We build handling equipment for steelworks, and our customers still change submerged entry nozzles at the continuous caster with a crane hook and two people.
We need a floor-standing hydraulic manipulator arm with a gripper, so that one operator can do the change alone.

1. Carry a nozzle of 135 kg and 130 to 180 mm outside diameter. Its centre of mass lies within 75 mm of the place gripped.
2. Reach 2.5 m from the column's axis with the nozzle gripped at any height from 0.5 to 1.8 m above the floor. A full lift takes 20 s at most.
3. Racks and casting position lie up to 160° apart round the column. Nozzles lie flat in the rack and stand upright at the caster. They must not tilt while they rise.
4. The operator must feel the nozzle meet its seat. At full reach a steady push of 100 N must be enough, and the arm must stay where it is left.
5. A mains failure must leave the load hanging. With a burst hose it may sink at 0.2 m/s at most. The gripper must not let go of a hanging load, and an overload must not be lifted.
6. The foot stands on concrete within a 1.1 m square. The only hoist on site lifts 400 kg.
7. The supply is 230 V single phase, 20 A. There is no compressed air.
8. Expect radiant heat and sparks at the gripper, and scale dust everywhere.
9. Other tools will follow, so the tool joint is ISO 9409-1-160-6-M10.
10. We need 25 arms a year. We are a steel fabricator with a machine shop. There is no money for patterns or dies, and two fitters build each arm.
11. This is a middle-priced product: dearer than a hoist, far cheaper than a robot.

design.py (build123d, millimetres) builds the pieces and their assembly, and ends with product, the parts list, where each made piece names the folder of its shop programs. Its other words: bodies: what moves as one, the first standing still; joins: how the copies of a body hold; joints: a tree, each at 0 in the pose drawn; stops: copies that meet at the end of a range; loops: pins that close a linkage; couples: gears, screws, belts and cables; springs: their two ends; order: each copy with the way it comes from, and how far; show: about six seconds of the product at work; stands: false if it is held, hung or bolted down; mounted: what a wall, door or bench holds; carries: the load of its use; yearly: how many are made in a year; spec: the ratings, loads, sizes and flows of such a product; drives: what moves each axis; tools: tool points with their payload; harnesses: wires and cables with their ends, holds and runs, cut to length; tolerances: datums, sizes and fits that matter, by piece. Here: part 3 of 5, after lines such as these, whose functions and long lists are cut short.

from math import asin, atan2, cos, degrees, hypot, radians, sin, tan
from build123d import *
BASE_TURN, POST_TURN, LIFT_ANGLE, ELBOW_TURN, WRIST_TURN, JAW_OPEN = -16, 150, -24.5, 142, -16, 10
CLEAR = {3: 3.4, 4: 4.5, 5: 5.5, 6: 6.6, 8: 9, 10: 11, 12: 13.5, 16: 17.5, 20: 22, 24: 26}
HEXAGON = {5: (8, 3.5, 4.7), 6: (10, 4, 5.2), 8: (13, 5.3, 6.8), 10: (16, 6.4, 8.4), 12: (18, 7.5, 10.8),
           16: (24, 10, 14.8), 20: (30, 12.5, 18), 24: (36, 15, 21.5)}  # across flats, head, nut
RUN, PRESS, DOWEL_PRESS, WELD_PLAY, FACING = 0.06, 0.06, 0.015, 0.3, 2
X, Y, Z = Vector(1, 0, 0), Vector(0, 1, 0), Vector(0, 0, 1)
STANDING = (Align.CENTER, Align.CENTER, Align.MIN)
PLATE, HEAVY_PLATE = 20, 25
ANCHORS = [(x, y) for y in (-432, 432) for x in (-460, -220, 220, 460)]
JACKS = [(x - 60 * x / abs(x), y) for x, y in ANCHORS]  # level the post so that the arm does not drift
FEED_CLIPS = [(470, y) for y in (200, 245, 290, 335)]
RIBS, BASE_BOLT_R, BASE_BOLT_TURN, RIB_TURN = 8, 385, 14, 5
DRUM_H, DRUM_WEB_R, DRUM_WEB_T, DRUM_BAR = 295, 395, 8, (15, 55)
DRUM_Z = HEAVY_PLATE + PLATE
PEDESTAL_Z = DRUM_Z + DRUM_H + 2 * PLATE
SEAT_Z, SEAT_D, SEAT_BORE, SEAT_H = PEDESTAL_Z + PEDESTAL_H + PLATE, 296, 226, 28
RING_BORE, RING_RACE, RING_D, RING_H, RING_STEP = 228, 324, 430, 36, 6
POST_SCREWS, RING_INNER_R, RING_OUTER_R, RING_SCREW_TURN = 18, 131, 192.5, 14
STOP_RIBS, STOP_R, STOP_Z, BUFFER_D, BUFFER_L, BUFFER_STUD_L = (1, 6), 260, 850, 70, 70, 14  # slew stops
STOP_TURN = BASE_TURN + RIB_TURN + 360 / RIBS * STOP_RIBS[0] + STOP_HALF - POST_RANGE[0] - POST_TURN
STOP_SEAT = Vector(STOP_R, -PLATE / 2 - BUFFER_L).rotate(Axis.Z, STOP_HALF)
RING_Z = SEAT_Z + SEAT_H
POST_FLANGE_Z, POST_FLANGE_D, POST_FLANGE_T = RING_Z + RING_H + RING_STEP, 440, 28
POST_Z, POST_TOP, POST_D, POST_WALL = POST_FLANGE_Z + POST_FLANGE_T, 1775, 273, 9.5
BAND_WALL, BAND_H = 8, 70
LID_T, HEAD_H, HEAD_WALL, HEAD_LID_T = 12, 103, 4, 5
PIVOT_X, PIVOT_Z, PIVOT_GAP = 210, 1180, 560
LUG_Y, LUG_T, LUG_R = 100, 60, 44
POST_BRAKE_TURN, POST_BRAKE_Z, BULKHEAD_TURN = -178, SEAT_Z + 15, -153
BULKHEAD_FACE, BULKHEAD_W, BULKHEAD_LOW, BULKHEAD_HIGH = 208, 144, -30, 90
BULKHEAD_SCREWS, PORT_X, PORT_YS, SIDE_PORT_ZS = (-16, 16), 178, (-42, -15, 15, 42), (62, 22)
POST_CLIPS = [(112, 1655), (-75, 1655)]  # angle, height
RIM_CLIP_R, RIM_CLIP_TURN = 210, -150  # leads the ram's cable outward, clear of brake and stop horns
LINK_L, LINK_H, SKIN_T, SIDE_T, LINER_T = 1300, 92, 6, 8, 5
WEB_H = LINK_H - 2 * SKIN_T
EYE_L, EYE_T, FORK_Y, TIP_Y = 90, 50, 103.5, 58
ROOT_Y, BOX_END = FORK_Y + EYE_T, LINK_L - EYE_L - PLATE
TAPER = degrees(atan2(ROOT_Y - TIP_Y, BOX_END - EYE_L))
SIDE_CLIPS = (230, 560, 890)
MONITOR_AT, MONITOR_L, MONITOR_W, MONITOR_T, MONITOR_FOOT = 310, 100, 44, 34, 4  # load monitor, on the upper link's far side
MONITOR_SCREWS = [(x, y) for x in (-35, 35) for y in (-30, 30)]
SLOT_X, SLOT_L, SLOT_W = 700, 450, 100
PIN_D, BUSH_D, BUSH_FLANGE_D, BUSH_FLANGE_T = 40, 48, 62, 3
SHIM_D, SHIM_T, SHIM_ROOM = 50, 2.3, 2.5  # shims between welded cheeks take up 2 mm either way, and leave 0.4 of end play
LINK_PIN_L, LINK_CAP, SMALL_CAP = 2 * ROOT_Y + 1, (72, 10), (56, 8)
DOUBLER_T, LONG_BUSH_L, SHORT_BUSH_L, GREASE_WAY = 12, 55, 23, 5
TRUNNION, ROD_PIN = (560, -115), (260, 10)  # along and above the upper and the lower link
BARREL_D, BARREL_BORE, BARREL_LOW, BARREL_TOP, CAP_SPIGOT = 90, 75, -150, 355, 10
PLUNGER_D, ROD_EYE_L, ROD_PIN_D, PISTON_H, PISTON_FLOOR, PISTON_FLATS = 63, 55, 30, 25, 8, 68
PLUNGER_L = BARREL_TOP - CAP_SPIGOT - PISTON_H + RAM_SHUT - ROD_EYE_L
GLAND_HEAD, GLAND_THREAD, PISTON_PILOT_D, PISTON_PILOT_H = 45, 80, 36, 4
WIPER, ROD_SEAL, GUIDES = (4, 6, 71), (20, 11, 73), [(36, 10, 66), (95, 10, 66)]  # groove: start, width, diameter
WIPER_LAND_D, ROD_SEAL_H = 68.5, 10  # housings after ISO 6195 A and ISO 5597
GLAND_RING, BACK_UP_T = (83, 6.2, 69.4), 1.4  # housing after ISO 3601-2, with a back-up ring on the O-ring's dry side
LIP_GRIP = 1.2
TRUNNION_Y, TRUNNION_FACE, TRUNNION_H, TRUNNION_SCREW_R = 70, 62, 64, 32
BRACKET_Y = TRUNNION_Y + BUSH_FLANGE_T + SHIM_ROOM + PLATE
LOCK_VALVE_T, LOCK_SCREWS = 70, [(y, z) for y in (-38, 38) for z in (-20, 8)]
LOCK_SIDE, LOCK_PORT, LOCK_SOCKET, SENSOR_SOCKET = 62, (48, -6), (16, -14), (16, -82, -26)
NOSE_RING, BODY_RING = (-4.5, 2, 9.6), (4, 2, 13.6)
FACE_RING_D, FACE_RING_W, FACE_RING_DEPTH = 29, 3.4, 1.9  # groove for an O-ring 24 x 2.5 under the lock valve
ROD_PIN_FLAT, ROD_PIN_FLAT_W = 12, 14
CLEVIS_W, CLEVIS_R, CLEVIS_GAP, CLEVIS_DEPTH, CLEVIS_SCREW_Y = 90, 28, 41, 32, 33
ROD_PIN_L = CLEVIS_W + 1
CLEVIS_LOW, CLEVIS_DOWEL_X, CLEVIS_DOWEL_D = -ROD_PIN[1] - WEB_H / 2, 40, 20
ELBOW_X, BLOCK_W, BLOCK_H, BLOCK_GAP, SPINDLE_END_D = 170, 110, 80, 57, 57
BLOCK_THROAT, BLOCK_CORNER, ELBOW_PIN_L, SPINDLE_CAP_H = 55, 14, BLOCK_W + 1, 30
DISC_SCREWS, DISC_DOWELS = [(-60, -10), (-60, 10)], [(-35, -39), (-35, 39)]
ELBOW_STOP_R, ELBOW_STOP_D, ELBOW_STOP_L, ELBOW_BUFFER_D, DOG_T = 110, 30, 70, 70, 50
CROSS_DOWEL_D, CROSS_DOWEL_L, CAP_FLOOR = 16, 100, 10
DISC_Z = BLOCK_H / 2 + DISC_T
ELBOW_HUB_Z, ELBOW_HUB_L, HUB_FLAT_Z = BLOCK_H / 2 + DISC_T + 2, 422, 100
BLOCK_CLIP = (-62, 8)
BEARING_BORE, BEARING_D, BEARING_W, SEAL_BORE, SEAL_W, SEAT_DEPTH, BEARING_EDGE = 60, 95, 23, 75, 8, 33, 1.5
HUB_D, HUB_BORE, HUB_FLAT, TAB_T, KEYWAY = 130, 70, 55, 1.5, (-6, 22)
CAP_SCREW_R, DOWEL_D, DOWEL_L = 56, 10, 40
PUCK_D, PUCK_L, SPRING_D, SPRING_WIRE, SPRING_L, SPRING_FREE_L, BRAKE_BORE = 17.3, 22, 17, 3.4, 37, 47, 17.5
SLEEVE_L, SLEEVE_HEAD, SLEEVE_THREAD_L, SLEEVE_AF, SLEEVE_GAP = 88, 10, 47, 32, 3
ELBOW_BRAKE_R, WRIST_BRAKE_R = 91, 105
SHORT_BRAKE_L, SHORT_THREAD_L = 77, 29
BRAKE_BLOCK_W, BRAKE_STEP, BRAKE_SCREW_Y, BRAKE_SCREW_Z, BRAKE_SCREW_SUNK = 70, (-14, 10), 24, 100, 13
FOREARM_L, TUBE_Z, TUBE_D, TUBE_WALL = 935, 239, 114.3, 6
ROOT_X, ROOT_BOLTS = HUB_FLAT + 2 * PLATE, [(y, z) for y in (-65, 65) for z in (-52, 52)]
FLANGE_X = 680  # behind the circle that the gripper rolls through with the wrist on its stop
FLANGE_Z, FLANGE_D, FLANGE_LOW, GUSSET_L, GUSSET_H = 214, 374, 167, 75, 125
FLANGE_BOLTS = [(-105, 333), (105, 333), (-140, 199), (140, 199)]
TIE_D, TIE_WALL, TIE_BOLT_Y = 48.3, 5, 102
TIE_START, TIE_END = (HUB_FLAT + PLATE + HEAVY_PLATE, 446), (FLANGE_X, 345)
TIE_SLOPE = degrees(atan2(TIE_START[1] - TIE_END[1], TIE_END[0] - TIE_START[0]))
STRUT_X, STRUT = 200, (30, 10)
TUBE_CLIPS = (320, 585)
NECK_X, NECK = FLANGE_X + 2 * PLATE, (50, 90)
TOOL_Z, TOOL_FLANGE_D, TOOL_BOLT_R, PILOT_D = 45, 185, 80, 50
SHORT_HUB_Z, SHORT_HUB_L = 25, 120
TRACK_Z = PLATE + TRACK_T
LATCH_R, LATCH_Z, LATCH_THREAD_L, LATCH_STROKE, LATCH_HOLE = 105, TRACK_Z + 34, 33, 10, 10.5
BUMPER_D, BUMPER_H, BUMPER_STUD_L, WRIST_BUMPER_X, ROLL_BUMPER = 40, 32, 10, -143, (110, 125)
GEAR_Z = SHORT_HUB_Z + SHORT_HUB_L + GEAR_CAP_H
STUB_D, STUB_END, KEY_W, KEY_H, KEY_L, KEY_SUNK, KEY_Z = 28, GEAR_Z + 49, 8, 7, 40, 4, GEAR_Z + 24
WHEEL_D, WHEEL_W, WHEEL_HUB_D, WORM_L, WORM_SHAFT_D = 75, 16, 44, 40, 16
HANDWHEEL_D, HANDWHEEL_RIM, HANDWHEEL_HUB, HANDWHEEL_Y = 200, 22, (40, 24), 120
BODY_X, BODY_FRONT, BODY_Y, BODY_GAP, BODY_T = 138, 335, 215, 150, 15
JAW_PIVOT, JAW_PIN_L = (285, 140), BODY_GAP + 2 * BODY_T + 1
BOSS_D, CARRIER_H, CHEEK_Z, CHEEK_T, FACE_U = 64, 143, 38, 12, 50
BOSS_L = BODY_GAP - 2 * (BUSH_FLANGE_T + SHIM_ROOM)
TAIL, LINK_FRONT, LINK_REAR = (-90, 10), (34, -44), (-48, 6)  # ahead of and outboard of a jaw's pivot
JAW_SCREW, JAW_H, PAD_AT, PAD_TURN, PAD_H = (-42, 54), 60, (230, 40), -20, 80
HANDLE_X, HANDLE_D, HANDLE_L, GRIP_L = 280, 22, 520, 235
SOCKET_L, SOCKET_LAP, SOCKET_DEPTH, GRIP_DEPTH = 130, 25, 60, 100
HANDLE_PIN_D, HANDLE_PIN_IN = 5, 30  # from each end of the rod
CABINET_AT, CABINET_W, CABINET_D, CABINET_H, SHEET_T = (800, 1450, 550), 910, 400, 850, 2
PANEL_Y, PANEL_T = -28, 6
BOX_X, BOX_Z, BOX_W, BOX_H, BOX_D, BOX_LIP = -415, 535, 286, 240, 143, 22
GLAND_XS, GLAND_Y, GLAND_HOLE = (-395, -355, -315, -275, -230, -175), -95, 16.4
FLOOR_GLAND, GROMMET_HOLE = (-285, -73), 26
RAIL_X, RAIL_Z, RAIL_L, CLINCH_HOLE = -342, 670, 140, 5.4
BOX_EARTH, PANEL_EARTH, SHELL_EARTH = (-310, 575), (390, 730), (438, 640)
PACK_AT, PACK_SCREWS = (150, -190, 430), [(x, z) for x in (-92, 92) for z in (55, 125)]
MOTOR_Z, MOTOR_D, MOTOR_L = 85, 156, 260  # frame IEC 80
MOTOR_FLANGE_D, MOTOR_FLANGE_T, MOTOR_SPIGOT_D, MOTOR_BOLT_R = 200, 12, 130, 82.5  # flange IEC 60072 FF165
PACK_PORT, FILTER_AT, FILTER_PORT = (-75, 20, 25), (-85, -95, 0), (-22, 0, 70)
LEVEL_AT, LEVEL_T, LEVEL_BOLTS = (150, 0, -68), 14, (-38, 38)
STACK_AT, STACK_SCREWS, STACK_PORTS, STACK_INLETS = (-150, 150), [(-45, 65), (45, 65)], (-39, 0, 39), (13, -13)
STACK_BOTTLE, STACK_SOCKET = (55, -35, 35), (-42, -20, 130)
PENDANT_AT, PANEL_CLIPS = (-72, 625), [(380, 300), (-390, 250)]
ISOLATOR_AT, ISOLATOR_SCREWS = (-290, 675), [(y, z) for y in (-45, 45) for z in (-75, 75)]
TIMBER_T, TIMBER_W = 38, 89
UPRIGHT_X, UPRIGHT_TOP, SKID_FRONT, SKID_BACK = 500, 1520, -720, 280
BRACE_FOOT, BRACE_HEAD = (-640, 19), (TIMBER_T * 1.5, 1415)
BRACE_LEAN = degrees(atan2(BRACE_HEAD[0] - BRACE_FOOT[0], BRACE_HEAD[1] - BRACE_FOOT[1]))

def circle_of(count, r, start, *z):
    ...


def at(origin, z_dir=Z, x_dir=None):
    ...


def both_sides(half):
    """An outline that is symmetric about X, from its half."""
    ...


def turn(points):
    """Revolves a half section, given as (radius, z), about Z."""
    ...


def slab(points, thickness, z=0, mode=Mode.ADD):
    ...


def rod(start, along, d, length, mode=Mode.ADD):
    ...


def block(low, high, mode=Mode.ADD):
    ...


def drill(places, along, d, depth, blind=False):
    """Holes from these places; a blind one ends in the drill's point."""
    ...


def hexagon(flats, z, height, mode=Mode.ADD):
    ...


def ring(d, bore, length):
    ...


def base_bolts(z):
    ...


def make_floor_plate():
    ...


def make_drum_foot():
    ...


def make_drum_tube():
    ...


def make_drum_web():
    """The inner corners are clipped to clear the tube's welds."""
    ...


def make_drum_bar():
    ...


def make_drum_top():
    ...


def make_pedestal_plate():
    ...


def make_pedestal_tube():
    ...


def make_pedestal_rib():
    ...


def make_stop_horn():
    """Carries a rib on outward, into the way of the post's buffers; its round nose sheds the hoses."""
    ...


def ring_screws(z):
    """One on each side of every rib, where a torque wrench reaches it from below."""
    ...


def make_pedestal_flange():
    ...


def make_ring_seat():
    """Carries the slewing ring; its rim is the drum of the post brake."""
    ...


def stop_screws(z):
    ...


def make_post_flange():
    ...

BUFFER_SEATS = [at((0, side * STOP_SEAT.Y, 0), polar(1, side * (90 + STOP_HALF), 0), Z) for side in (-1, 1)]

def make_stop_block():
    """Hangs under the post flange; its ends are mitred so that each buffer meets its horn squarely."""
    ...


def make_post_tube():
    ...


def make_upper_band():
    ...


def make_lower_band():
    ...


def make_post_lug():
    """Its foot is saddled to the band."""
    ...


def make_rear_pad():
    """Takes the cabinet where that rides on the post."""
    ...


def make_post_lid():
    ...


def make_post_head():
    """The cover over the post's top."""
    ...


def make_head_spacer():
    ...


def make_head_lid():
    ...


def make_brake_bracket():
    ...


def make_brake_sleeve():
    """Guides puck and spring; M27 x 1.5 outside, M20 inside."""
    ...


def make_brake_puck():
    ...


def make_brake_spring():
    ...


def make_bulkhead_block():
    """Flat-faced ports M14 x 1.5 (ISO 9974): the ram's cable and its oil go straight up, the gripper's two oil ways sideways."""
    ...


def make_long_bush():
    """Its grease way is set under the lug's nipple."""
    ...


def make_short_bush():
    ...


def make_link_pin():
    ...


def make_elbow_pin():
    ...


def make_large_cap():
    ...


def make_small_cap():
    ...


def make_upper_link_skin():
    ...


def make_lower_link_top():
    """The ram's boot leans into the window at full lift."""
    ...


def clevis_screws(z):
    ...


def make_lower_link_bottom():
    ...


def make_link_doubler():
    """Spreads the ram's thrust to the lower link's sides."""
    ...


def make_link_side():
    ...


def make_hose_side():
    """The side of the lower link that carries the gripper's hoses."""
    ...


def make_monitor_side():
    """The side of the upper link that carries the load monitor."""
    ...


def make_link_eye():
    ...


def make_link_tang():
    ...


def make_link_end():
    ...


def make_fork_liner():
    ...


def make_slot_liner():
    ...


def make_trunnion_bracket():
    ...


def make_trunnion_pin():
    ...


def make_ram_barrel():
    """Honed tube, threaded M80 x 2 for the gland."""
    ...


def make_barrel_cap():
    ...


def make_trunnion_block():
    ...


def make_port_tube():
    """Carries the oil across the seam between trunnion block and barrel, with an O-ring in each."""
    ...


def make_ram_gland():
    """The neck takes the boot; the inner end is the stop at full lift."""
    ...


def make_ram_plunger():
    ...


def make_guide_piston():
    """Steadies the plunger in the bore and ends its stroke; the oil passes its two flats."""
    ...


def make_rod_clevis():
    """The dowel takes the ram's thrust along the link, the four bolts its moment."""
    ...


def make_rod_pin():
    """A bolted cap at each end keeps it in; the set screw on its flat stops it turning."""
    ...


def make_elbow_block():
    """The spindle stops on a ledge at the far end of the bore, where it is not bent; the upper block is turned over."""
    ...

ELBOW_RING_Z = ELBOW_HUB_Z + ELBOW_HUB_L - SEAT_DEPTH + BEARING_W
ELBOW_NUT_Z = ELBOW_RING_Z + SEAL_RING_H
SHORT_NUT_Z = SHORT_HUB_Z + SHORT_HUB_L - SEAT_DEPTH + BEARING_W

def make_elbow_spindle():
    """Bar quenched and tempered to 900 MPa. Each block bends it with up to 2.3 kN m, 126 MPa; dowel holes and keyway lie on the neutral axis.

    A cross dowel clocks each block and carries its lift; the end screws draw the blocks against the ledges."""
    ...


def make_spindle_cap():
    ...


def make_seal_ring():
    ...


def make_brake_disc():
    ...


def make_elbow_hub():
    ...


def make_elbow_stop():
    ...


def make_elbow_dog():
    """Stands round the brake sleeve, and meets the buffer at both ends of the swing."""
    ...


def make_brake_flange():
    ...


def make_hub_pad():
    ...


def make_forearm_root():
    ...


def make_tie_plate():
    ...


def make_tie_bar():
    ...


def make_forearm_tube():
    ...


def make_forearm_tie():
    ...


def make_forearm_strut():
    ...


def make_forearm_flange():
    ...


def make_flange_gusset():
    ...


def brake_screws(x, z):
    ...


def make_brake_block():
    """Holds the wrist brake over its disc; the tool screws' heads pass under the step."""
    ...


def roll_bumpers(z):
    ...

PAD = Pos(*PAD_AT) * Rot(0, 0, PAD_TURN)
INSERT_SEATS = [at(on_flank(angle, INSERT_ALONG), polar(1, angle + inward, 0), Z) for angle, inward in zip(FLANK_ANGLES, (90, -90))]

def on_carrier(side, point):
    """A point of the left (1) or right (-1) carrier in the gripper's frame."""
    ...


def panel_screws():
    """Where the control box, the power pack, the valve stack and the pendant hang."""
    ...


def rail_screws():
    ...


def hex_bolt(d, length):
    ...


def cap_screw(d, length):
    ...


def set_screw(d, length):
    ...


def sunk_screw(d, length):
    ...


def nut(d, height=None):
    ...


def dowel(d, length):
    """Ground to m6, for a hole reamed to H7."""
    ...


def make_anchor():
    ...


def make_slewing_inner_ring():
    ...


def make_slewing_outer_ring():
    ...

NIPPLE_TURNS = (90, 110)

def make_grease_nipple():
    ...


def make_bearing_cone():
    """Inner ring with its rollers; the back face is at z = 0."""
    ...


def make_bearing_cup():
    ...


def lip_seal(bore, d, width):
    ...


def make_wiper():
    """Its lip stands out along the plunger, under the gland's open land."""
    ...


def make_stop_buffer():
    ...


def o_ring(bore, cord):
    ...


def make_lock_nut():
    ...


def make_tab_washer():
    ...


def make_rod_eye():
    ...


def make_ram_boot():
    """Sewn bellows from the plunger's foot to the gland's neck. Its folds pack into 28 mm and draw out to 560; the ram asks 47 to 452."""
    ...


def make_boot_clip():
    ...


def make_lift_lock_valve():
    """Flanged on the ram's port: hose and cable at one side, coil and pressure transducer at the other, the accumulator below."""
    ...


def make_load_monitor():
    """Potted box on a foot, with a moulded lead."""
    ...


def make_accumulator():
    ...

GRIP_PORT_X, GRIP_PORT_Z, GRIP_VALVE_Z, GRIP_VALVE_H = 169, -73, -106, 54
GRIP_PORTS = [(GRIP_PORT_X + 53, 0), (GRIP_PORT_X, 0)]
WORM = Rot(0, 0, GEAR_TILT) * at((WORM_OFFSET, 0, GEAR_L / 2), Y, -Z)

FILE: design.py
def make_handwheel():
    """DIN 950, with three spokes and a revolving grip."""
    (hub_d, hub_l), r, half = HANDWHEEL_HUB, (HANDWHEEL_D - HANDWHEEL_RIM) / 2, HANDWHEEL_RIM / 2
    with BuildPart() as piece:
        turn(both_sides([(r - half, half, 8), (r + half, half, 8)]))
        Cylinder(hub_d / 2, hub_l)
        for spoke in circle_of(3, 10, 60, 0):
            rod(spoke, spoke, 13, r - 10)
        rod((-r, 0, 0), Z, 12, 20)
        rod((-r, 0, 16), Z, 22, 70)
        fillet(piece.faces().sort_by(Axis.Z)[-1].edges(), 6)
        drill([(0, 0, -hub_l / 2)], Z, WORM_SHAFT_D, hub_l)
        drill([(0, -hub_d / 2, 0)], Y, HANDLE_PIN_D, hub_d)
    return piece.part


def make_roll_key():
    with BuildPart() as piece:
        with BuildSketch():
            SlotOverall(KEY_L, KEY_W)
        extrude(amount=KEY_H)
    return piece.part


def make_bleed_valve():
    with BuildPart() as piece:
        rod((0, 0, -8), Z, 10, 8)
        hexagon(24, 0, 22)
        rod((0, 0, 12), X, 16, 55)
    return piece.part


FITTING_NECK, FITTING_TAIL = 24, 34


def hose_fitting(angle):
    """A stud M14 x 1.5 (ISO 9974) with captive seal, swivel nut and crimp shell, which leans toward X."""
    way = Z.rotate(Axis.Y, angle)
    knee = Vector(0, 0, FITTING_NECK)
    with BuildPart() as piece:
        hexagon(19, 0, 14)
        rod((0, 0, -11), Z, 14, FITTING_NECK + 13)
        rod(knee - way * 4, way, 17, FITTING_TAIL + 4)
        drill([(0, 0, -11)], Z, 6, FITTING_NECK + 11)
        drill([knee - way], way, 7, FITTING_TAIL + 1)
    return piece.part


def make_fitting_cuff():
    with BuildPart() as piece:
        turn([(12, 0), (22, 0), (22, 56, 3), (8, 56), (8, 15), (12, 15)])
    return piece.part


def hose_clip(bore):
    """A lined P-clip: screwed down at the origin, with the hose along X."""
    side, high = clip_eye(bore)
    with BuildPart() as piece:
        block((-10, -10, 0), (10, side, 2))
        rod((-10, side, high), X, bore + 5, 20)
        drill([(-10, side, high)], X, bore, 20)
        drill([(0, 0, 0)], Z, CLEAR[6], 2)
    return piece.part


def clip_eye(bore):
    return bore / 2 + 13, bore / 2 + 3


def motor_screws(z):
    return circle_of(4, MOTOR_BOLT_R, 45, z)


def make_power_pack():
    """Gear pump in a round tank, under a centre block with check and relief valves and the motor's bell housing."""
    back = PANEL_Y - PACK_AT[1]
    with BuildPart() as piece:
        turn([(0, -280), (145, -280, 20), (145, -12), (150, -12), (150, 0), (0, 0)])
        block((-75, -75, 0), (75, back, 50))
        block((-105, back - 6, 5), (105, back, 140))
        rod((112, -40, 0), Z, 36, 34)
        with Locations(LEVEL_AT):
            Box(10, 28, 108, align=(Align.MAX, Align.CENTER, Align.CENTER))
        drill([Vector(LEVEL_AT) + Z * z for z in LEVEL_BOLTS], -X, 10, 14)
        drill([(x, back, z) for x, z in PACK_SCREWS], -Y, 7, 6)
        rod((0, 0, 0), Z, MOTOR_SPIGOT_D + 14, MOTOR_Z)
        rod((0, 0, MOTOR_Z), -Z, MOTOR_FLANGE_D, MOTOR_FLANGE_T + 2)
        drill([(0, 0, MOTOR_Z)], -Z, MOTOR_SPIGOT_D, 4)
        drill(motor_screws(MOTOR_Z), -Z, 10, MOTOR_FLANGE_T + 2)
        drill([PACK_PORT], X, 14, 14)
        drill([(-35, -75, 28)], Y, 14, 14)
        drill([FILTER_AT], -Z, 14, 14)
    return piece.part


def make_pump_motor():
    spigot, flange, body, cowl = MOTOR_SPIGOT_D / 2 - 0.05, MOTOR_FLANGE_D / 2, MOTOR_D / 2 - 2, MOTOR_D / 2
    with BuildPart() as piece:
        turn([(0, -3.5), (spigot, -3.5), (spigot, 0), (flange, 0), (flange, MOTOR_FLANGE_T), (60, MOTOR_FLANGE_T), (60, 36), (body, 50),
              (body, MOTOR_L - 55), (cowl, MOTOR_L - 55), (cowl, MOTOR_L, 8), (0, MOTOR_L)])
        block((INVERTER_BACK, -40, 115), (-50, 40, 203))
        drill(motor_screws(0), Z, 12, MOTOR_FLANGE_T)
        with Locations((0, 0, MOTOR_L)), PolarLocations(44, 12):
            Box(42, 7, 8, mode=Mode.SUBTRACT)
    return piece.part


INVERTER_BACK, INVERTER_Z, INVERTER_H = -MOTOR_D / 2 - 6, 60, 195
INVERTER_LEADS = [(-135, -20, INVERTER_Z), (-110, -45, INVERTER_Z)]


def make_pump_inverter():
    """On the motor's terminal pad, with cooling ribs and two glands."""
    with BuildPart() as piece:
        slab(both_sides([(-160, 62, 8), (INVERTER_BACK, 62, 8)]), INVERTER_H, INVERTER_Z)
        for y in range(-45, 46, 15):
            block((-160, y - 4, INVERTER_Z), (-150, y + 4, INVERTER_Z + INVERTER_H), Mode.SUBTRACT)
        for lead in INVERTER_LEADS:
            rod(lead, -Z, 18, 15)
    return piece.part


def make_level_gauge():
    with BuildPart() as piece:
        with BuildSketch():
            SlotOverall(100, 24)
        extrude(amount=LEVEL_T)
        with BuildSketch(Plane.XY.offset(LEVEL_T)):
            SlotOverall(50, 10)
        extrude(amount=-2, mode=Mode.SUBTRACT)
        drill([(x, 0, 0) for x in LEVEL_BOLTS], Z, CLEAR[10], LEVEL_T)
    return piece.part


def make_pressure_gauge():
    with BuildPart() as piece:
        turn([(0, -11), (7, -11), (7, 0), (10, 0), (10, 14), (25, 14), (25, 40), (22, 40), (22, 38), (0, 38)])
    return piece.part


def make_return_filter():
    """All return oil enters its head, and leaves through the element and the hollow stud into the tank."""
    with BuildPart() as piece:
        turn([(4, -11), (7, -11), (7, 0), (19, 0), (19, 55), (21, 55), (21, 85, 3), (0, 85), (0, 78), (4, 78)])
        rod(FILTER_PORT, X, 22, 10)
        drill([FILTER_PORT], X, 14, 14)
        drill([FILTER_PORT], X, 7, -FILTER_PORT[0])
    return piece.part


def make_valve_stack():
    """Manifold with four solenoid cartridges at the left, and the grip's pressure switch and the accumulator's port at the right, wired to one socket."""
    with BuildPart() as piece:
        block((-55, -70, 0), (55, 0, 130))
        for z in (18, 50, 82, 114):
            rod((-55, -40, z), -X, 30, 48)
        rod((55, -35, 82), X, 24, 42)
        drill([(x, 0, z) for x, z in STACK_SCREWS], -Y, CLEAR[6], 70)
        drill([(x, -45, 0) for x in STACK_PORTS], Z, 14, 14)
        drill([(x, -55, 130) for x in STACK_INLETS], -Z, 14, 14)
        drill([STACK_BOTTLE], -X, 14, 14)
        rod(STACK_SOCKET, Z, 18, 12)
    return piece.part


def make_pendant():
    """A rocker for up and down, a button to grip, and two that are pressed together to release; it hangs by its tab."""
    with BuildPart() as piece:
        slab([(-38, -235, 30), (38, -235, 30), (38, -15, 30), (-38, -15, 30)], 52)
        fillet(piece.edges().group_by(Axis.Z)[-1], 8)
        slab([(-14, -20), (14, -20), (14, 12, 10), (-14, 12, 10)], 16, 20)
        drill([(0, -4, 20)], Z, 16 - RUN, 16)
        slab([(-12, -148, 6), (12, -148, 6), (12, -92, 6), (-12, -92, 6)], 7, 52)
        for button in ((0, -170), (-16, -200), (16, -200)):
            rod((*button, 52), Z, 20, 5)
        drill([(0, -58, 52)], -Z, 22, 20)
    return piece.part


def make_stop_button():
    with BuildPart() as piece:
        turn([(0, -18), (11, -18), (11, 0), (14, 0), (14, 14), (20, 14), (20, 26, 6), (0, 26)])
    return piece.part


def make_isolator():
    with BuildPart() as piece:
        with BuildSketch():
            RectangleRounded(120, 190, 8)
        extrude(amount=90)
        rod((0, 20, 90), Z, 50, 6)
        block((-6, -8, 96), (6, 48, 112))
        rod((0, 0, 0), -Z, 22, 14)
        rod((0, -95, 40), -Y, 22, 20)
        drill([(*p, 0) for p in ISOLATOR_SCREWS], Z, 6, 14)
    return piece.part


def make_hinge_leaf():
    with BuildPart() as piece:
        block((0, -2, 0), (24, 0, 760))
        for k in range(13):
            rod((0, -5, 60 * k), Z, 9, 30)
    return piece.part


def make_grommet():
    r = GROMMET_HOLE / 2
    with BuildPart() as piece:
        turn([(8, -2), (r + 3, -2), (r + 3, 0), (r, 0), (r, SHEET_T), (r + 1, SHEET_T), (r, SHEET_T + 2), (8, SHEET_T + 2)])
        block((-0.2, 0, -2), (0.2, r + 3, SHEET_T + 2), Mode.SUBTRACT)
    return piece.part


def make_box_gasket():
    """Foam tape inside an end of the cover, squeezed against the box's edges."""
    with BuildPart() as piece:
        block((SHEET_T - BOX_D, 0, 0), (-1, BOX_H, SHEET_T))
        block((SHEET_T + 10 - BOX_D, 10, 0), (-11, BOX_H - 10, SHEET_T), Mode.SUBTRACT)
        block((-BOX_D, BOX_LIP, 0), (-11, BOX_H - BOX_LIP, SHEET_T), Mode.SUBTRACT)
    return piece.part


def cable_gland(thread):
    with BuildPart() as piece:
        turn([(0, -8), (thread / 2, -8), (thread / 2, 5.5), (10.6, 5.5), (10.6, 20), (7.6, 25), (0, 25)])
        hexagon(19, 0, 3.5)
        drill([(0, 0, -8)], Z, 8, 33)
    return piece.part


def make_din_rail():
    """EN 60715, 35 x 7.5."""
    with BuildPart() as piece:
        Box(RAIL_L, 27, 7.5, align=STANDING)
        block((-RAIL_L / 2, -17.5, 6.5), (RAIL_L / 2, 17.5, 7.5))
        block((-RAIL_L / 2, -12.5, 1), (RAIL_L / 2, 12.5, 7.5), Mode.SUBTRACT)
        drill([(x - RAIL_X, 0, 0) for x, _ in rail_screws()], Z, 5, 1)
    return piece.part


def rail_unit(width, height, depth):
    """Switchgear that snaps on a rail EN 60715."""
    with BuildPart() as piece:
        block((-width / 2, -height / 2, 4.5), (width / 2, height / 2, depth - 15))
        block((-width / 2, -22, depth - 15), (width / 2, 22, depth))
        block((-width / 2, -17.5, 6.5), (width / 2, 17.5, 7.5), Mode.SUBTRACT)
        block((-width / 2, -17, 4.5), (width / 2, 17, 6.5), Mode.SUBTRACT)
    return piece.part


# ---------------------------------------------------------------- frames


def ram_vector(angle):
    """From the rod's pin to the trunnions, in the post's frame, with the links at this angle."""
    return Vector(TRUNNION[0] - ROD_PIN[0], 0, TRUNNION[1] - ROD_PIN[1]).rotate(Axis.Y, -angle) + Z * PIVOT_GAP


def link_angle(ram):
    """The links' angle at this length of the ram."""
    along, below = TRUNNION[0] - ROD_PIN[0], ROD_PIN[1] - TRUNNION[1]
    offset = hypot(along, below)
    return degrees(asin((ram**2 - PIVOT_GAP**2 - offset**2) / (2 * PIVOT_GAP * offset)) + atan2(below, along))


def point(frame, *p):
    return (frame * Pos(*p)).position if p else frame.position


def way(frame, direction):
    return point(frame, *direction) - frame.position


def upright(x, y, z):
    """For a plate that stands along X: its thickness runs from y toward -Y."""
    return at((x, y, z), -Y, X)


def across(x, y=0, z=0):
    """For a plate or tube square to X."""
    return at((x, y, z), X, Y)


def ends(frame, length):
    """Both ends of a pin, each looking outward."""
    return [frame * Pos(0, 0, length / 2), frame * Rot(180, 0, 0) * Pos(0, 0, length / 2)]


def mouths(frame, length):
    """Both ends of a bore, each looking inward."""
    return [end * Rot(180, 0, 0) for end in ends(frame, length)]


def link_side(link, side):
    along = X.rotate(Axis.Z, -side * TAPER)
    return link * at(Vector(EYE_L + SIDE_T / 2 * sin(radians(TAPER)), side * (ROOT_Y - SIDE_T / 2 - 0.05), 0), along, Z)


def on_panel(x, z, off=0):
    return CABINET * upright(x, PANEL_Y - off, z)


RAM_L = ram_vector(LIFT_ANGLE).length
BOOT_L = RAM_L - ROD_EYE_L - 5 + BARREL_LOW - GLAND_HEAD + 14
BASE, POST = Rot(0, 0, BASE_TURN), Rot(0, 0, POST_TURN)
SPOKES = [BASE * Rot(0, 0, 360 * k / RIBS) for k in range(RIBS)]
PIVOTS = [POST * Pos(PIVOT_X, 0, PIVOT_Z + z) for z in (0, PIVOT_GAP)]
LINKS = LOWER, UPPER = [pivot * Rot(0, -LIFT_ANGLE, 0) for pivot in PIVOTS]
LUGS = [mouth for pivot in PIVOTS for mouth in mouths(pivot * upright(0, 0, 0), 2 * LUG_Y)]
HORNS = [SPOKES[k] * Rot(0, 0, RIB_TURN) * upright(0, PLATE / 2, SEAT_Z - PLATE) for k in STOP_RIBS]
STOP_BLOCK = POST * Rot(0, 0, STOP_TURN) * Pos(STOP_SEAT.X, 0, STOP_Z)
MONITOR = link_side(UPPER, -1) * at((0, SIDE_T / 2, MONITOR_AT), Y, Z)
BULKHEAD = POST * Pos(0, 0, PIVOT_Z) * Rot(0, 0, BULKHEAD_TURN)
RAM = at(point(UPPER, TRUNNION[0], 0, TRUNNION[1]), way(POST, ram_vector(LIFT_ANGLE)), way(POST, Y.cross(ram_vector(LIFT_ANGLE))))
ROD, GLAND, LOCK = RAM * Pos(0, 0, -RAM_L), RAM * Pos(0, 0, BARREL_LOW - GLAND_HEAD), RAM * Pos(TRUNNION_FACE, 0, 0)
TRUNNIONS = mouths(UPPER * upright(TRUNNION[0], 0, TRUNNION[1]), 2 * BRACKET_Y)
CLEVIS = LOWER * upright(ROD_PIN[0], 0, ROD_PIN[1])
ELBOW = LOWER * Pos(LINK_L, 0, 0) * Rot(0, LIFT_ANGLE, 0) * Pos(ELBOW_X, 0, 0)
BLOCKS = [ELBOW, ELBOW * Pos(0, 0, PIVOT_GAP)]
ELBOW_SPINDLE, FOREARM = ELBOW * Rot(0, 0, -90), ELBOW * Rot(0, 0, ELBOW_TURN)
WRIST = FOREARM * Pos(FOREARM_L, 0, TOOL_Z + HUB_FLAT + PLATE)
WRIST_FLANGE = WRIST * Rot(0, 0, WRIST_TURN)
TOOL = WRIST_FLANGE * Pos(0, 0, -HUB_FLAT - PLATE)
ROLL = TOOL * at((BODY_X, 0, 0), -X, -Z)
HUBS, SPINDLES = [WRIST, ROLL], [WRIST_FLANGE, ROLL]
CARRIERS = [TOOL * flip * Pos(*JAW_PIVOT) * Rot(0, 0, JAW_OPEN) for flip in (Rot(0, 0, 0), Rot(180, 0, 0))]
JAW_SCREWS = [frame * across(FACE_U + PLATE + BODY_T, JAW_SCREW[0], side * JAW_SCREW[1]) for frame in CARRIERS for side in (-1, 1)]
CYLINDER = TOOL * at(on_carrier(-1, TAIL), Z, Y)  # on the jaw that rolls down, so that the lock valve's hoses pass under the forearm flange
HANDLE = TOOL * at((HANDLE_X, BODY_Y - SOCKET_LAP, (BODY_GAP + BODY_T) / 2), Y, X)
HANDLE_ROD = HANDLE * Pos(0, 0, SOCKET_L - SOCKET_DEPTH)
HANDLE_GRIP = HANDLE_ROD * Pos(0, 0, HANDLE_L - GRIP_DEPTH)
LINK_PINS = [link * upright(0, 0, 0) for link in LINKS]
ELBOW_PINS = [frame * upright(-ELBOW_X, 0, 0) for frame in BLOCKS]
LINK_CAPS = [end for frame in LINK_PINS for end in ends(frame, LINK_PIN_L)] + ends(ELBOW, BLOCK_H)[1:]
SMALL_CAPS = [end for frames, length in ((ELBOW_PINS, ELBOW_PIN_L), (CARRIERS, JAW_PIN_L), ([CLEVIS], ROD_PIN_L))
              for frame in frames for end in ends(frame, length)]
SHIMS = [frame * Pos(0, 0, PLATE) for frame in TRUNNIONS] + [mouth for frame in CARRIERS for mouth in mouths(frame, BODY_GAP)]
EQUALISER_PINS = [TOOL * Pos(on_carrier(1, LINK_FRONT)), TOOL * Pos(on_carrier(-1, LINK_REAR))]
TAIL_PINS = [TOOL * Pos(on_carrier(side, TAIL)) for side in (1, -1)]
CHEEK_TOP = CHEEK_Z + CHEEK_T
EQUALISER_ENDS = [end for frame in EQUALISER_PINS for end in ends(frame, 2 * CHEEK_Z)]
LATCH, GEAR = ROLL * Pos(LATCH_R, 0, LATCH_Z), ROLL * Pos(0, 0, GEAR_Z)
HANDWHEEL = GEAR * WORM * Pos(0, 0, HANDWHEEL_Y)
WRIST_DOG = WRIST * upright(WRIST_BUMPER_X, 0, -PLATE / 2)
BUMPERS = ends(WRIST_DOG, HEAVY_PLATE) + [WRIST_FLANGE * at(p, -Z) for p in roll_bumpers(-PLATE)]
INSERTS = [frame * PAD * seat for frame in CARRIERS for seat in INSERT_SEATS]
RAM_PORT = RAM * across(BARREL_D / 2)
TANGS = [link * at((LINK_L, -EYE_T / 2, 0), Y, -X) for link in LINKS]
NIPPLES = [  # slewing ring, post lugs, link tangs, trunnions, jaw pivots
    *[POST * Rot(0, 0, angle) * across(RING_D / 2, 0, POST_FLANGE_Z - RING_H / 2) for angle in NIPPLE_TURNS],
    *[lug * at((0, LUG_R, LUG_T / 2), Y) for lug in LUGS], *[tang * at((0, -WEB_H / 2, EYE_T / 2), -Y) for tang in TANGS],
    *[frame * at((0, 0, -10), -Z) for frame in TRUNNIONS], *[frame * at((0, BOSS_D / 2, 0), Y) for frame in CARRIERS]]
HUB_MOUTHS = mouths(FOREARM * Pos(0, 0, ELBOW_HUB_Z + ELBOW_HUB_L / 2), ELBOW_HUB_L) + [
    mouth for frame in HUBS for mouth in mouths(frame * Pos(0, 0, SHORT_HUB_Z + SHORT_HUB_L / 2), SHORT_HUB_L)]  # nut end, then far end
BEARINGS = [mouth * Pos(0, 0, SEAT_DEPTH - BEARING_W) for mouth in HUB_MOUTHS]
NUTS = [ELBOW_SPINDLE * Pos(0, 0, ELBOW_NUT_Z)] + [frame * Pos(0, 0, SHORT_NUT_Z) for frame in SPINDLES]
BRAKES = [  # from each friction face outward: post, elbow, wrist
    POST * Rot(0, 0, POST_BRAKE_TURN) * across(SEAT_D / 2, 0, POST_BRAKE_Z),
    FOREARM * Pos(-ELBOW_BRAKE_R, 0, DISC_Z), WRIST * Pos(WRIST_BRAKE_R, 0, TRACK_Z)]
POST_BRACKET = BRAKES[0] * Pos(0, 0, (POST_FLANGE_D - SEAT_D) / 2)
ELBOW_FLANGE_Z = DISC_Z + SLEEVE_GAP + SLEEVE_L - PLATE

CABINET, STAND = Pos(*CABINET_AT), Pos(*CABINET_AT[:2])
PACK, STACK = CABINET * Pos(*PACK_AT), CABINET * Pos(STACK_AT[0], PANEL_Y, STACK_AT[1])
MOTOR, FILTER = PACK * Pos(0, 0, MOTOR_Z), PACK * Pos(*FILTER_AT)
ISOLATOR = CABINET * across(CABINET_W / 2, *ISOLATOR_AT)
GLANDS = [CABINET * at(p, -Z, X) for p in (*[(x, GLAND_Y, BOX_Z) for x in GLAND_XS], (*FLOOR_GLAND, 0))]

POST_GLANDS = [BULKHEAD * at((PORT_X, PORT_YS[0], z), out, X) for z, out in ((BULKHEAD_HIGH, Z), (BULKHEAD_LOW, -Z))]
TERMINALS, STARTER, SUPPLY = [on_panel(RAIL_X + x, RAIL_Z, SHEET_T) for x in (-43, -3, 40)]
EARTHS = [on_panel(*BOX_EARTH, SHEET_T), on_panel(*PANEL_EARTH), CABINET * upright(SHELL_EARTH[0], -SHEET_T, SHELL_EARTH[1])]  # free of paint
EARTH_RINGS = [frame * Pos(0, 0, HEXAGON[5][2]) for frame in EARTHS]
BRACES = [STAND * at((side * (UPRIGHT_X + (TIMBER_W + TIMBER_T) / 2), *BRACE_FOOT), Z.rotate(Axis.X, -BRACE_LEAN),
                     Y.rotate(Axis.X, -BRACE_LEAN) * side) for side in (-1, 1)]

LIFT_HOSE_D, GRIP_HOSE_D, TWIN_D, CORD_D = 13, 10, 20, 7.5
POST_FITTINGS = [BULKHEAD * Pos(PORT_X, PORT_YS[1], BULKHEAD_HIGH)] + [BULKHEAD * at((PORT_X, BULKHEAD_W / 2, z), Y, X) for z in SIDE_PORT_ZS]
RAM_FITTING = LOCK * at((LOCK_PORT[0], LOCK_SIDE, LOCK_PORT[1]), Y, (-1, 0, -2))
FEED_FITTINGS = [BULKHEAD * at((PORT_X, y, BULKHEAD_LOW), -Z, X) for y in PORT_YS[1:]]
GRIP_FITTINGS = [CYLINDER * at((x, y, GRIP_VALVE_Z - GRIP_VALVE_H), -Z, Y) for x, y in GRIP_PORTS]
OUT_FITTINGS = [STACK * at((x, -45, 0), -Z, Y) for x in STACK_PORTS]
PUMP_FITTINGS = [STACK * at((x, -55, 130), Z, Y) for x in STACK_INLETS] + [PACK * at(PACK_PORT, -X, Z), FILTER * at(FILTER_PORT, -X, Z)]
SINGLE_CLIPS = [POST * Rot(0, 0, angle) * across(POST_D / 2, 0, z) for angle, z in POST_CLIPS]
RIM_CLIP = POST * Rot(0, 0, RIM_CLIP_TURN) * Pos(RIM_CLIP_R, 0, POST_Z) * Rot(0, 0, 180)
FLOOR_CLIPS = [BASE * Pos(*p, HEAVY_PLATE) * Rot(0, 0, 130) for p in FEED_CLIPS]
TWIN_CLIPS = [
    *[link_side(LOWER, -1) * at((20, SIDE_T / 2, z), Y, -Z) for z in SIDE_CLIPS],
    ELBOW * at((BLOCK_CLIP[0], -BLOCK_W / 2, BLOCK_CLIP[1]), -Y, (-1, 0, 1)),
    *[FOREARM * at((x, -TUBE_D / 2, TUBE_Z), -Y, Z * side) for x, side in zip(TUBE_CLIPS, (-1, 1))]]
CORD_CLIPS = [on_panel(x, z) * Rot(0, 0, 90) for x, z in PANEL_CLIPS]


def placed(frames, piece):
    return [frame * piece for frame in frames]


def each(frame, places, z_dir=Z):
    return [frame * at(p, z_dir) for p in places]


def raised(frames, z):
    return [frame * Pos(0, 0, z) for frame in frames]


if __name__ == "__main__":
    box_screws, pack_screws, stack_screws, pendant_screws = panel_screws()
    sides = (-1, 1)
    assembly = Compound(children=[
        BASE * make_floor_plate(),  # Floor plate-1
        *placed(each(BASE, [(*p, HEAVY_PLATE) for p in ANCHORS]), make_anchor()),  # Anchor
        *placed(each(BASE, [(*p, HEAVY_PLATE) for p in JACKS]), set_screw(16, HEAVY_PLATE)),  # Levelling screw
        BASE * Pos(0, 0, HEAVY_PLATE) * make_drum_foot(),  # Drum foot-1
        BASE * Pos(0, 0, DRUM_Z) * make_drum_tube(),  # Drum tube-1
        *placed([s * upright(0, DRUM_WEB_T / 2, DRUM_Z) for s in SPOKES], make_drum_web()),  # Drum web
        *placed([s * Pos(DRUM_WEB_R + DRUM_BAR[0] / 2, 0, DRUM_Z) for s in SPOKES], make_drum_bar()),  # Drum bar
        BASE * Pos(0, 0, DRUM_Z + DRUM_H) * make_drum_top(),  # Drum top-1
        *placed(each(BASE, base_bolts(DRUM_Z)), ring(37, 21, 3)),  # Foot washer
        *placed(each(BASE, base_bolts(DRUM_Z + 3)), hex_bolt(20, 45)),  # Foot bolt
        BASE * Pos(0, 0, PEDESTAL_Z - PLATE) * make_pedestal_plate(),  # Pedestal plate-1
        BASE * Pos(0, 0, PEDESTAL_Z) * make_pedestal_tube(),  # Pedestal tube-1
        *placed([s * Rot(0, 0, RIB_TURN) * upright(0, PLATE / 2, PEDESTAL_Z) for s in SPOKES], make_pedestal_rib()),  # Pedestal rib
        Pos(0, 0, SEAT_Z - PLATE) * make_pedestal_flange(),  # Pedestal flange-1
        Pos(0, 0, SEAT_Z) * make_ring_seat(),  # Ring seat-1
        *placed(each(BASE, base_bolts(PEDESTAL_Z)), ring(60, 25, 6)),  # Pedestal washer
        *placed(each(BASE, base_bolts(PEDESTAL_Z + 6)), hex_bolt(24, 80)),  # Pedestal bolt
        *placed(each(BASE, base_bolts(DRUM_Z + DRUM_H), -Z), nut(24)),  # Pedestal nut
        *placed(HORNS, make_stop_horn()),  # Stop horn
        Pos(0, 0, RING_Z) * make_slewing_inner_ring(),  # Slewing inner ring-1
        POST * Pos(0, 0, RING_Z) * make_slewing_outer_ring(),  # Slewing outer ring-1
        *placed(each(Pos(), ring_screws(SEAT_Z - PLATE), -Z), cap_screw(16, 80)),  # Ring screw
        *placed(NIPPLES, make_grease_nipple()),  # Grease nipple

        POST * Pos(0, 0, POST_FLANGE_Z) * make_post_flange(),  # Post flange-1
        *placed(each(POST, circle_of(POST_SCREWS, RING_OUTER_R, 0, POST_Z - 16)), cap_screw(16, 45)),  # Post screw
        STOP_BLOCK * make_stop_block(),  # Stop block-1
        *placed(each(POST, stop_screws(POST_Z)), cap_screw(16, 45)),  # Stop block screw
        *placed([STOP_BLOCK * seat for seat in BUFFER_SEATS], make_stop_buffer()),  # Stop buffer
        POST * Pos(0, 0, POST_Z) * make_post_tube(),  # Post tube-1
        POST * Pos(0, 0, PIVOT_Z - BAND_H / 2) * make_lower_band(),  # Lower band-1
        POST * Pos(0, 0, POST_TOP - BAND_H) * make_upper_band(),  # Upper band-1
        *placed(LUGS, make_post_lug()),  # Post lug
        POST * Pos(0, 0, PIVOT_Z + PIVOT_GAP - EYE_T / 2) * make_rear_pad(),  # Rear pad-1
        POST * Pos(0, 0, POST_TOP) * make_post_lid(),  # Post lid-1
        POST * Pos(0, 0, POST_TOP + LID_T) * make_post_head(),  # Post head-1
        POST * Pos(0, 0, POST_TOP + LID_T) * make_head_spacer(),  # Head spacer-1
        POST * Pos(0, 0, POST_TOP + LID_T + HEAD_H) * make_head_lid(),  # Head lid-1
        POST * Pos(0, 0, POST_TOP + LID_T + HEAD_H + HEAD_LID_T) * hex_bolt(12, 120),  # Head bolt-1
        POST_BRACKET * make_brake_bracket(),  # Brake bracket-1
        BULKHEAD * make_bulkhead_block(),  # Bulkhead block-1
        *placed(each(BULKHEAD, [(BULKHEAD_FACE, 0, z) for z in BULKHEAD_SCREWS], X), cap_screw(8, 80)),  # Bulkhead screw

        *placed([POST_BRACKET * Pos(0, 0, PLATE - SLEEVE_L), BRAKES[1] * Pos(0, 0, SLEEVE_GAP)], make_brake_sleeve()),  # Brake sleeve
        BRAKES[2] * Pos(0, 0, SLEEVE_GAP) * make_brake_block(),  # Brake block-1
        *placed(each(WRIST, brake_screws(HUB_FLAT + BRAKE_BLOCK_W - BRAKE_SCREW_SUNK, BRAKE_SCREW_Z), X), cap_screw(8, 70)),  # Brake block screw
        *placed(BRAKES, make_brake_puck()),  # Brake puck
        BRAKES[2] * Pos(0, 0, PUCK_L) * make_brake_spring(),  # Brake spring-1
        *placed(raised(BRAKES[:2], PUCK_L), ring(16, 8.2, SPRING_L)),  # Disc spring pack
        *placed(raised(BRAKES[:2], PUCK_L + SPRING_L + 60), set_screw(20, 60)),  # Long brake screw
        *placed(raised(BRAKES[2:], PUCK_L + SPRING_L + 35), set_screw(20, 35)),  # Short brake screw
        *placed([POST_BRACKET * Pos(0, 0, PLATE + SLEEVE_HEAD), BRAKES[1] * Pos(0, 0, SLEEVE_GAP + SLEEVE_L + SLEEVE_HEAD)]
                + raised(BRAKES[2:], SLEEVE_GAP + SHORT_BRAKE_L), nut(20, 10)),  # Jam nut

        LOWER * Pos(0, 0, -LINK_H / 2) * make_lower_link_bottom(),  # Lower link bottom-1
        LOWER * Pos(0, 0, WEB_H / 2) * make_lower_link_top(),  # Lower link top-1
        LOWER * Pos(0, 0, -LINK_H / 2 - DOUBLER_T) * make_link_doubler(),  # Link doubler-1
        *placed([UPPER * Pos(0, 0, z) for z in (-LINK_H / 2, WEB_H / 2)], make_upper_link_skin()),  # Upper link skin
        link_side(LOWER, -1) * make_hose_side(),  # Hose side-1
        link_side(UPPER, -1) * make_monitor_side(),  # Monitor side-1
        *placed([link_side(link, 1) for link in LINKS], make_link_side()),  # Link side
        MONITOR * make_load_monitor(),  # Load monitor-1
        *placed(each(MONITOR, [(*p, MONITOR_FOOT) for p in MONITOR_SCREWS]), cap_screw(6, 12)),  # Monitor screw
        *placed([link * upright(0, y, 0) for link in LINKS for y in (-FORK_Y, ROOT_Y)], make_link_eye()),  # Link eye
        *placed([link * Pos(EYE_L, 0, -WEB_H / 2) for link in LINKS], make_fork_liner()),  # Fork liner
        *placed([UPPER * at((SLOT_X + s * (SLOT_L - SLOT_W) / 2, 0, -WEB_H / 2), Z, X * s) for s in sides], make_slot_liner()),  # Slot liner
        *placed([link * across(BOX_END) for link in LINKS], make_link_end()),  # Link end
        *placed(TANGS, make_link_tang()),  # Link tang
        *placed([UPPER * upright(TRUNNION[0], y, TRUNNION[1]) for y in (PLATE - BRACKET_Y, BRACKET_Y)], make_trunnion_bracket()),  # Trunnion bracket
        *placed(LUGS + [m for c in CARRIERS for m in mouths(c, BOSS_L)], make_long_bush()),  # Long bush
        *placed([m for p in ELBOW_PINS for m in mouths(p, EYE_T)] + mouths(RAM * upright(0, 0, 0), 2 * TRUNNION_Y), make_short_bush()),  # Short bush
        *placed(SHIMS, ring(SHIM_D, PIN_D + 0.1, SHIM_T)),  # Shim pack
        *placed(LINK_PINS, make_link_pin()),  # Link pin
        *placed(ELBOW_PINS, make_elbow_pin()),  # Elbow pin
        *placed(LINK_CAPS, make_large_cap()),  # Large cap
        *placed(SMALL_CAPS, make_small_cap()),  # Small cap
        *placed(raised(LINK_CAPS, LINK_CAP[1]), hex_bolt(16, 30)),  # Large cap bolt
        *placed(raised(SMALL_CAPS, SMALL_CAP[1]), hex_bolt(16, 30)),  # Small cap bolt
        *placed([link * Pos(0, s * (FORK_Y + EYE_T / 2), (PIN_D - RUN) / 2 + 16) for link in LINKS for s in sides]
                + [CLEVIS * at((0, ROD_PIN_FLAT + 16, CLEVIS_SCREW_Y), Y)], set_screw(10, 16)),  # Pin set screw

        RAM * Pos(0, 0, BARREL_LOW) * Rot(0, 0, -90) * make_ram_barrel(),  # Ram barrel-1
        RAM * Pos(0, 0, BARREL_TOP) * make_barrel_cap(),  # Barrel cap-1
        RAM * make_trunnion_block(),  # Trunnion block-1
        RAM * Pos(0, 0, BARREL_TOP + 13) * set_screw(14, 10),  # Bleed plug-1
        RAM_PORT * make_port_tube(),  # Port tube-1
        RAM_PORT * Pos(0, 0, NOSE_RING[0] + NOSE_RING[1] / 2) * o_ring(9.5, 1.5),  # Barrel port O-ring-1
        RAM_PORT * Pos(0, 0, BODY_RING[0] + BODY_RING[1] / 2) * o_ring(13.5, 1.5),  # Block port O-ring-1
        RAM * across(TRUNNION_FACE - FACE_RING_DEPTH / 2) * o_ring(24, 2.5),  # Valve face O-ring-1
        *placed(TRUNNIONS, make_trunnion_pin()),  # Trunnion pin
        *placed([s for t in TRUNNIONS for s in each(t, circle_of(4, TRUNNION_SCREW_R, 45, -10), -Z)], cap_screw(8, 25)),  # Trunnion screw
        GLAND * make_ram_gland(),  # Ram gland-1
        GLAND * make_wiper(),  # Wiper-1
        GLAND * Pos(0, 0, ROD_SEAL[0]) * lip_seal(PLUNGER_D - LIP_GRIP, ROD_SEAL[2] + LIP_GRIP / 2, ROD_SEAL_H),  # Rod seal-1
        *placed([GLAND * Pos(0, 0, z + 0.15) for z, _, _ in GUIDES], ring(GUIDES[0][2], PLUNGER_D, 9.7)),  # Guide band
        GLAND * Pos(0, 0, GLAND_RING[0]) * ring(BARREL_BORE, GLAND_RING[2], BACK_UP_T),  # Gland back-up ring-1
        GLAND * Pos(0, 0, GLAND_RING[0] + (GLAND_RING[1] + BACK_UP_T) / 2) * o_ring(69, 3.5),  # Gland O-ring-1
        ROD * Pos(0, 0, ROD_EYE_L) * make_ram_plunger(),  # Ram plunger-1
        ROD * Pos(0, 0, ROD_EYE_L + PLUNGER_L) * make_guide_piston(),  # Guide piston-1
        ROD * Pos(0, 0, ROD_EYE_L + PLUNGER_L + PISTON_FLOOR) * cap_screw(16, 35),  # Piston screw-1
        ROD * Pos(0, 0, ROD_EYE_L + 5) * make_ram_boot(),  # Ram boot-1
        GLAND * Pos(0, 0, 3) * make_boot_clip(),  # Boot clip-1
        ROD * make_rod_eye(),  # Rod eye-1
        CLEVIS * make_rod_clevis(),  # Rod clevis-1
        CLEVIS * make_rod_pin(),  # Rod pin-1
        *placed(each(LOWER, clevis_screws(-LINK_H / 2 - DOUBLER_T), -Z), hex_bolt(12, 35)),  # Clevis bolt
        LOWER * Pos(ROD_PIN[0] + CLEVIS_DOWEL_X, 0, -(WEB_H + DOWEL_L) / 2) * dowel(CLEVIS_DOWEL_D, DOWEL_L),  # Clevis dowel-1
        LOCK * make_lift_lock_valve(),  # Lift lock valve-1
        *placed(each(LOCK, [(LOCK_VALVE_T, y, z) for y, z in LOCK_SCREWS], X), cap_screw(8, 80)),  # Lift valve screw
        LOCK * at((LOCK_PORT[0], 0, -42), -Z) * make_accumulator(),  # Accumulator-1

        *placed([BLOCKS[0], BLOCKS[1] * Rot(180, 0, 0)], make_elbow_block()),  # Elbow block
        ELBOW_SPINDLE * make_elbow_spindle(),  # Elbow spindle-1
        *placed([b * at((0, -CROSS_DOWEL_L / 2, 0), Y) for b in BLOCKS], dowel(CROSS_DOWEL_D, CROSS_DOWEL_L)),  # Cross dowel
        BLOCKS[1] * Pos(0, 0, BLOCK_H / 2) * make_spindle_cap(),  # Spindle cap-1
        BLOCKS[1] * Pos(0, 0, BLOCK_H / 2 + CAP_FLOOR) * cap_screw(16, 30),  # Spindle screw-1
        ELBOW * Pos(0, 0, BLOCK_H / 2) * make_brake_disc(),  # Brake disc-1
        *placed(each(ELBOW, [(x, y, DISC_Z) for x, y in DISC_SCREWS]), sunk_screw(8, 25)),  # Disc screw
        *placed(each(ELBOW, [(x, y, DISC_Z - DOWEL_L) for x, y in DISC_DOWELS]), dowel(DOWEL_D, DOWEL_L)),  # Disc dowel
        ELBOW * Pos(0, 0, ELBOW_RING_Z) * make_seal_ring(),  # Seal ring-1
        *placed(BEARINGS, make_bearing_cone()),  # Bearing cone
        *placed(BEARINGS, make_bearing_cup()),  # Bearing cup
        *placed([HUB_MOUTHS[k] for k in (0, 1, 3, 5)], lip_seal(SEAL_BORE, BEARING_D, SEAL_W)),  # Lip seal
        *placed(NUTS, make_tab_washer()),  # Tab washer
        *placed(raised(NUTS, TAB_T), make_lock_nut()),  # Lock nut
        ELBOW * Pos(ELBOW_STOP_R, 0, BLOCK_H / 2) * make_elbow_stop(),  # Elbow stop-1
        ELBOW * Pos(ELBOW_STOP_R, 0, DISC_Z + 5) * ring(ELBOW_BUFFER_D, ELBOW_STOP_D - 1, DOG_T),  # Elbow buffer-1
        FOREARM * Pos(0, 0, DISC_Z + 5) * make_elbow_dog(),  # Elbow dog-1
        FOREARM * Pos(0, 0, ELBOW_HUB_Z) * make_elbow_hub(),  # Elbow hub-1
        FOREARM * Pos(0, 0, ELBOW_FLANGE_Z) * make_brake_flange(),  # Brake flange-1
        FOREARM * across(HUB_FLAT, 0, TUBE_Z) * make_hub_pad(),  # Hub pad-1
        FOREARM * across(HUB_FLAT, 0, TIE_START[1]) * make_tie_plate(),  # Tie plate-1

        FOREARM * across(ROOT_X - PLATE, 0, TUBE_Z) * make_forearm_root(),  # Forearm root-1
        *placed([FOREARM * across(ROOT_X, y, TUBE_Z + z) for y, z in ROOT_BOLTS], hex_bolt(16, 40)),  # Root bolt
        FOREARM * across(ROOT_X, 0, TUBE_Z) * make_forearm_tube(),  # Forearm tube-1
        FOREARM * across(HUB_FLAT + PLATE, 0, TIE_START[1]) * make_tie_bar(),  # Tie bar-1
        *placed([FOREARM * across(TIE_START[0], s * TIE_BOLT_Y, TIE_START[1]) for s in sides], ring(56, 21, 5)),  # Tie washer
        *placed([FOREARM * across(TIE_START[0] + 5, s * TIE_BOLT_Y, TIE_START[1]) for s in sides], hex_bolt(20, 50)),  # Tie bolt
        FOREARM * Pos(TIE_START[0], 0, TIE_START[1]) * Rot(0, TIE_SLOPE, 0) * at((0, 0, 0), X, Z) * make_forearm_tie(),  # Forearm tie-1
        FOREARM * Pos(STRUT_X, 0, TUBE_Z + TUBE_D / 2) * make_forearm_strut(),  # Forearm strut-1
        *placed([FOREARM * across(FLANGE_X), FOREARM * at((NECK_X, 0, 0), -X, -Y)], make_forearm_flange()),  # Forearm flange
        *placed([FOREARM * at((FLANGE_X, s * TUBE_D / 2, TUBE_Z + s * CHEEK_T / 2), Z * -s, -X) for s in sides]
                + [FOREARM * upright(NECK_X, CHEEK_T / 2, FLANGE_LOW + NECK[1])], make_flange_gusset()),  # Flange gusset
        *placed([FOREARM * across(NECK_X, y, z) for y, z in FLANGE_BOLTS], ring(56, 21, 5)),  # Flange washer
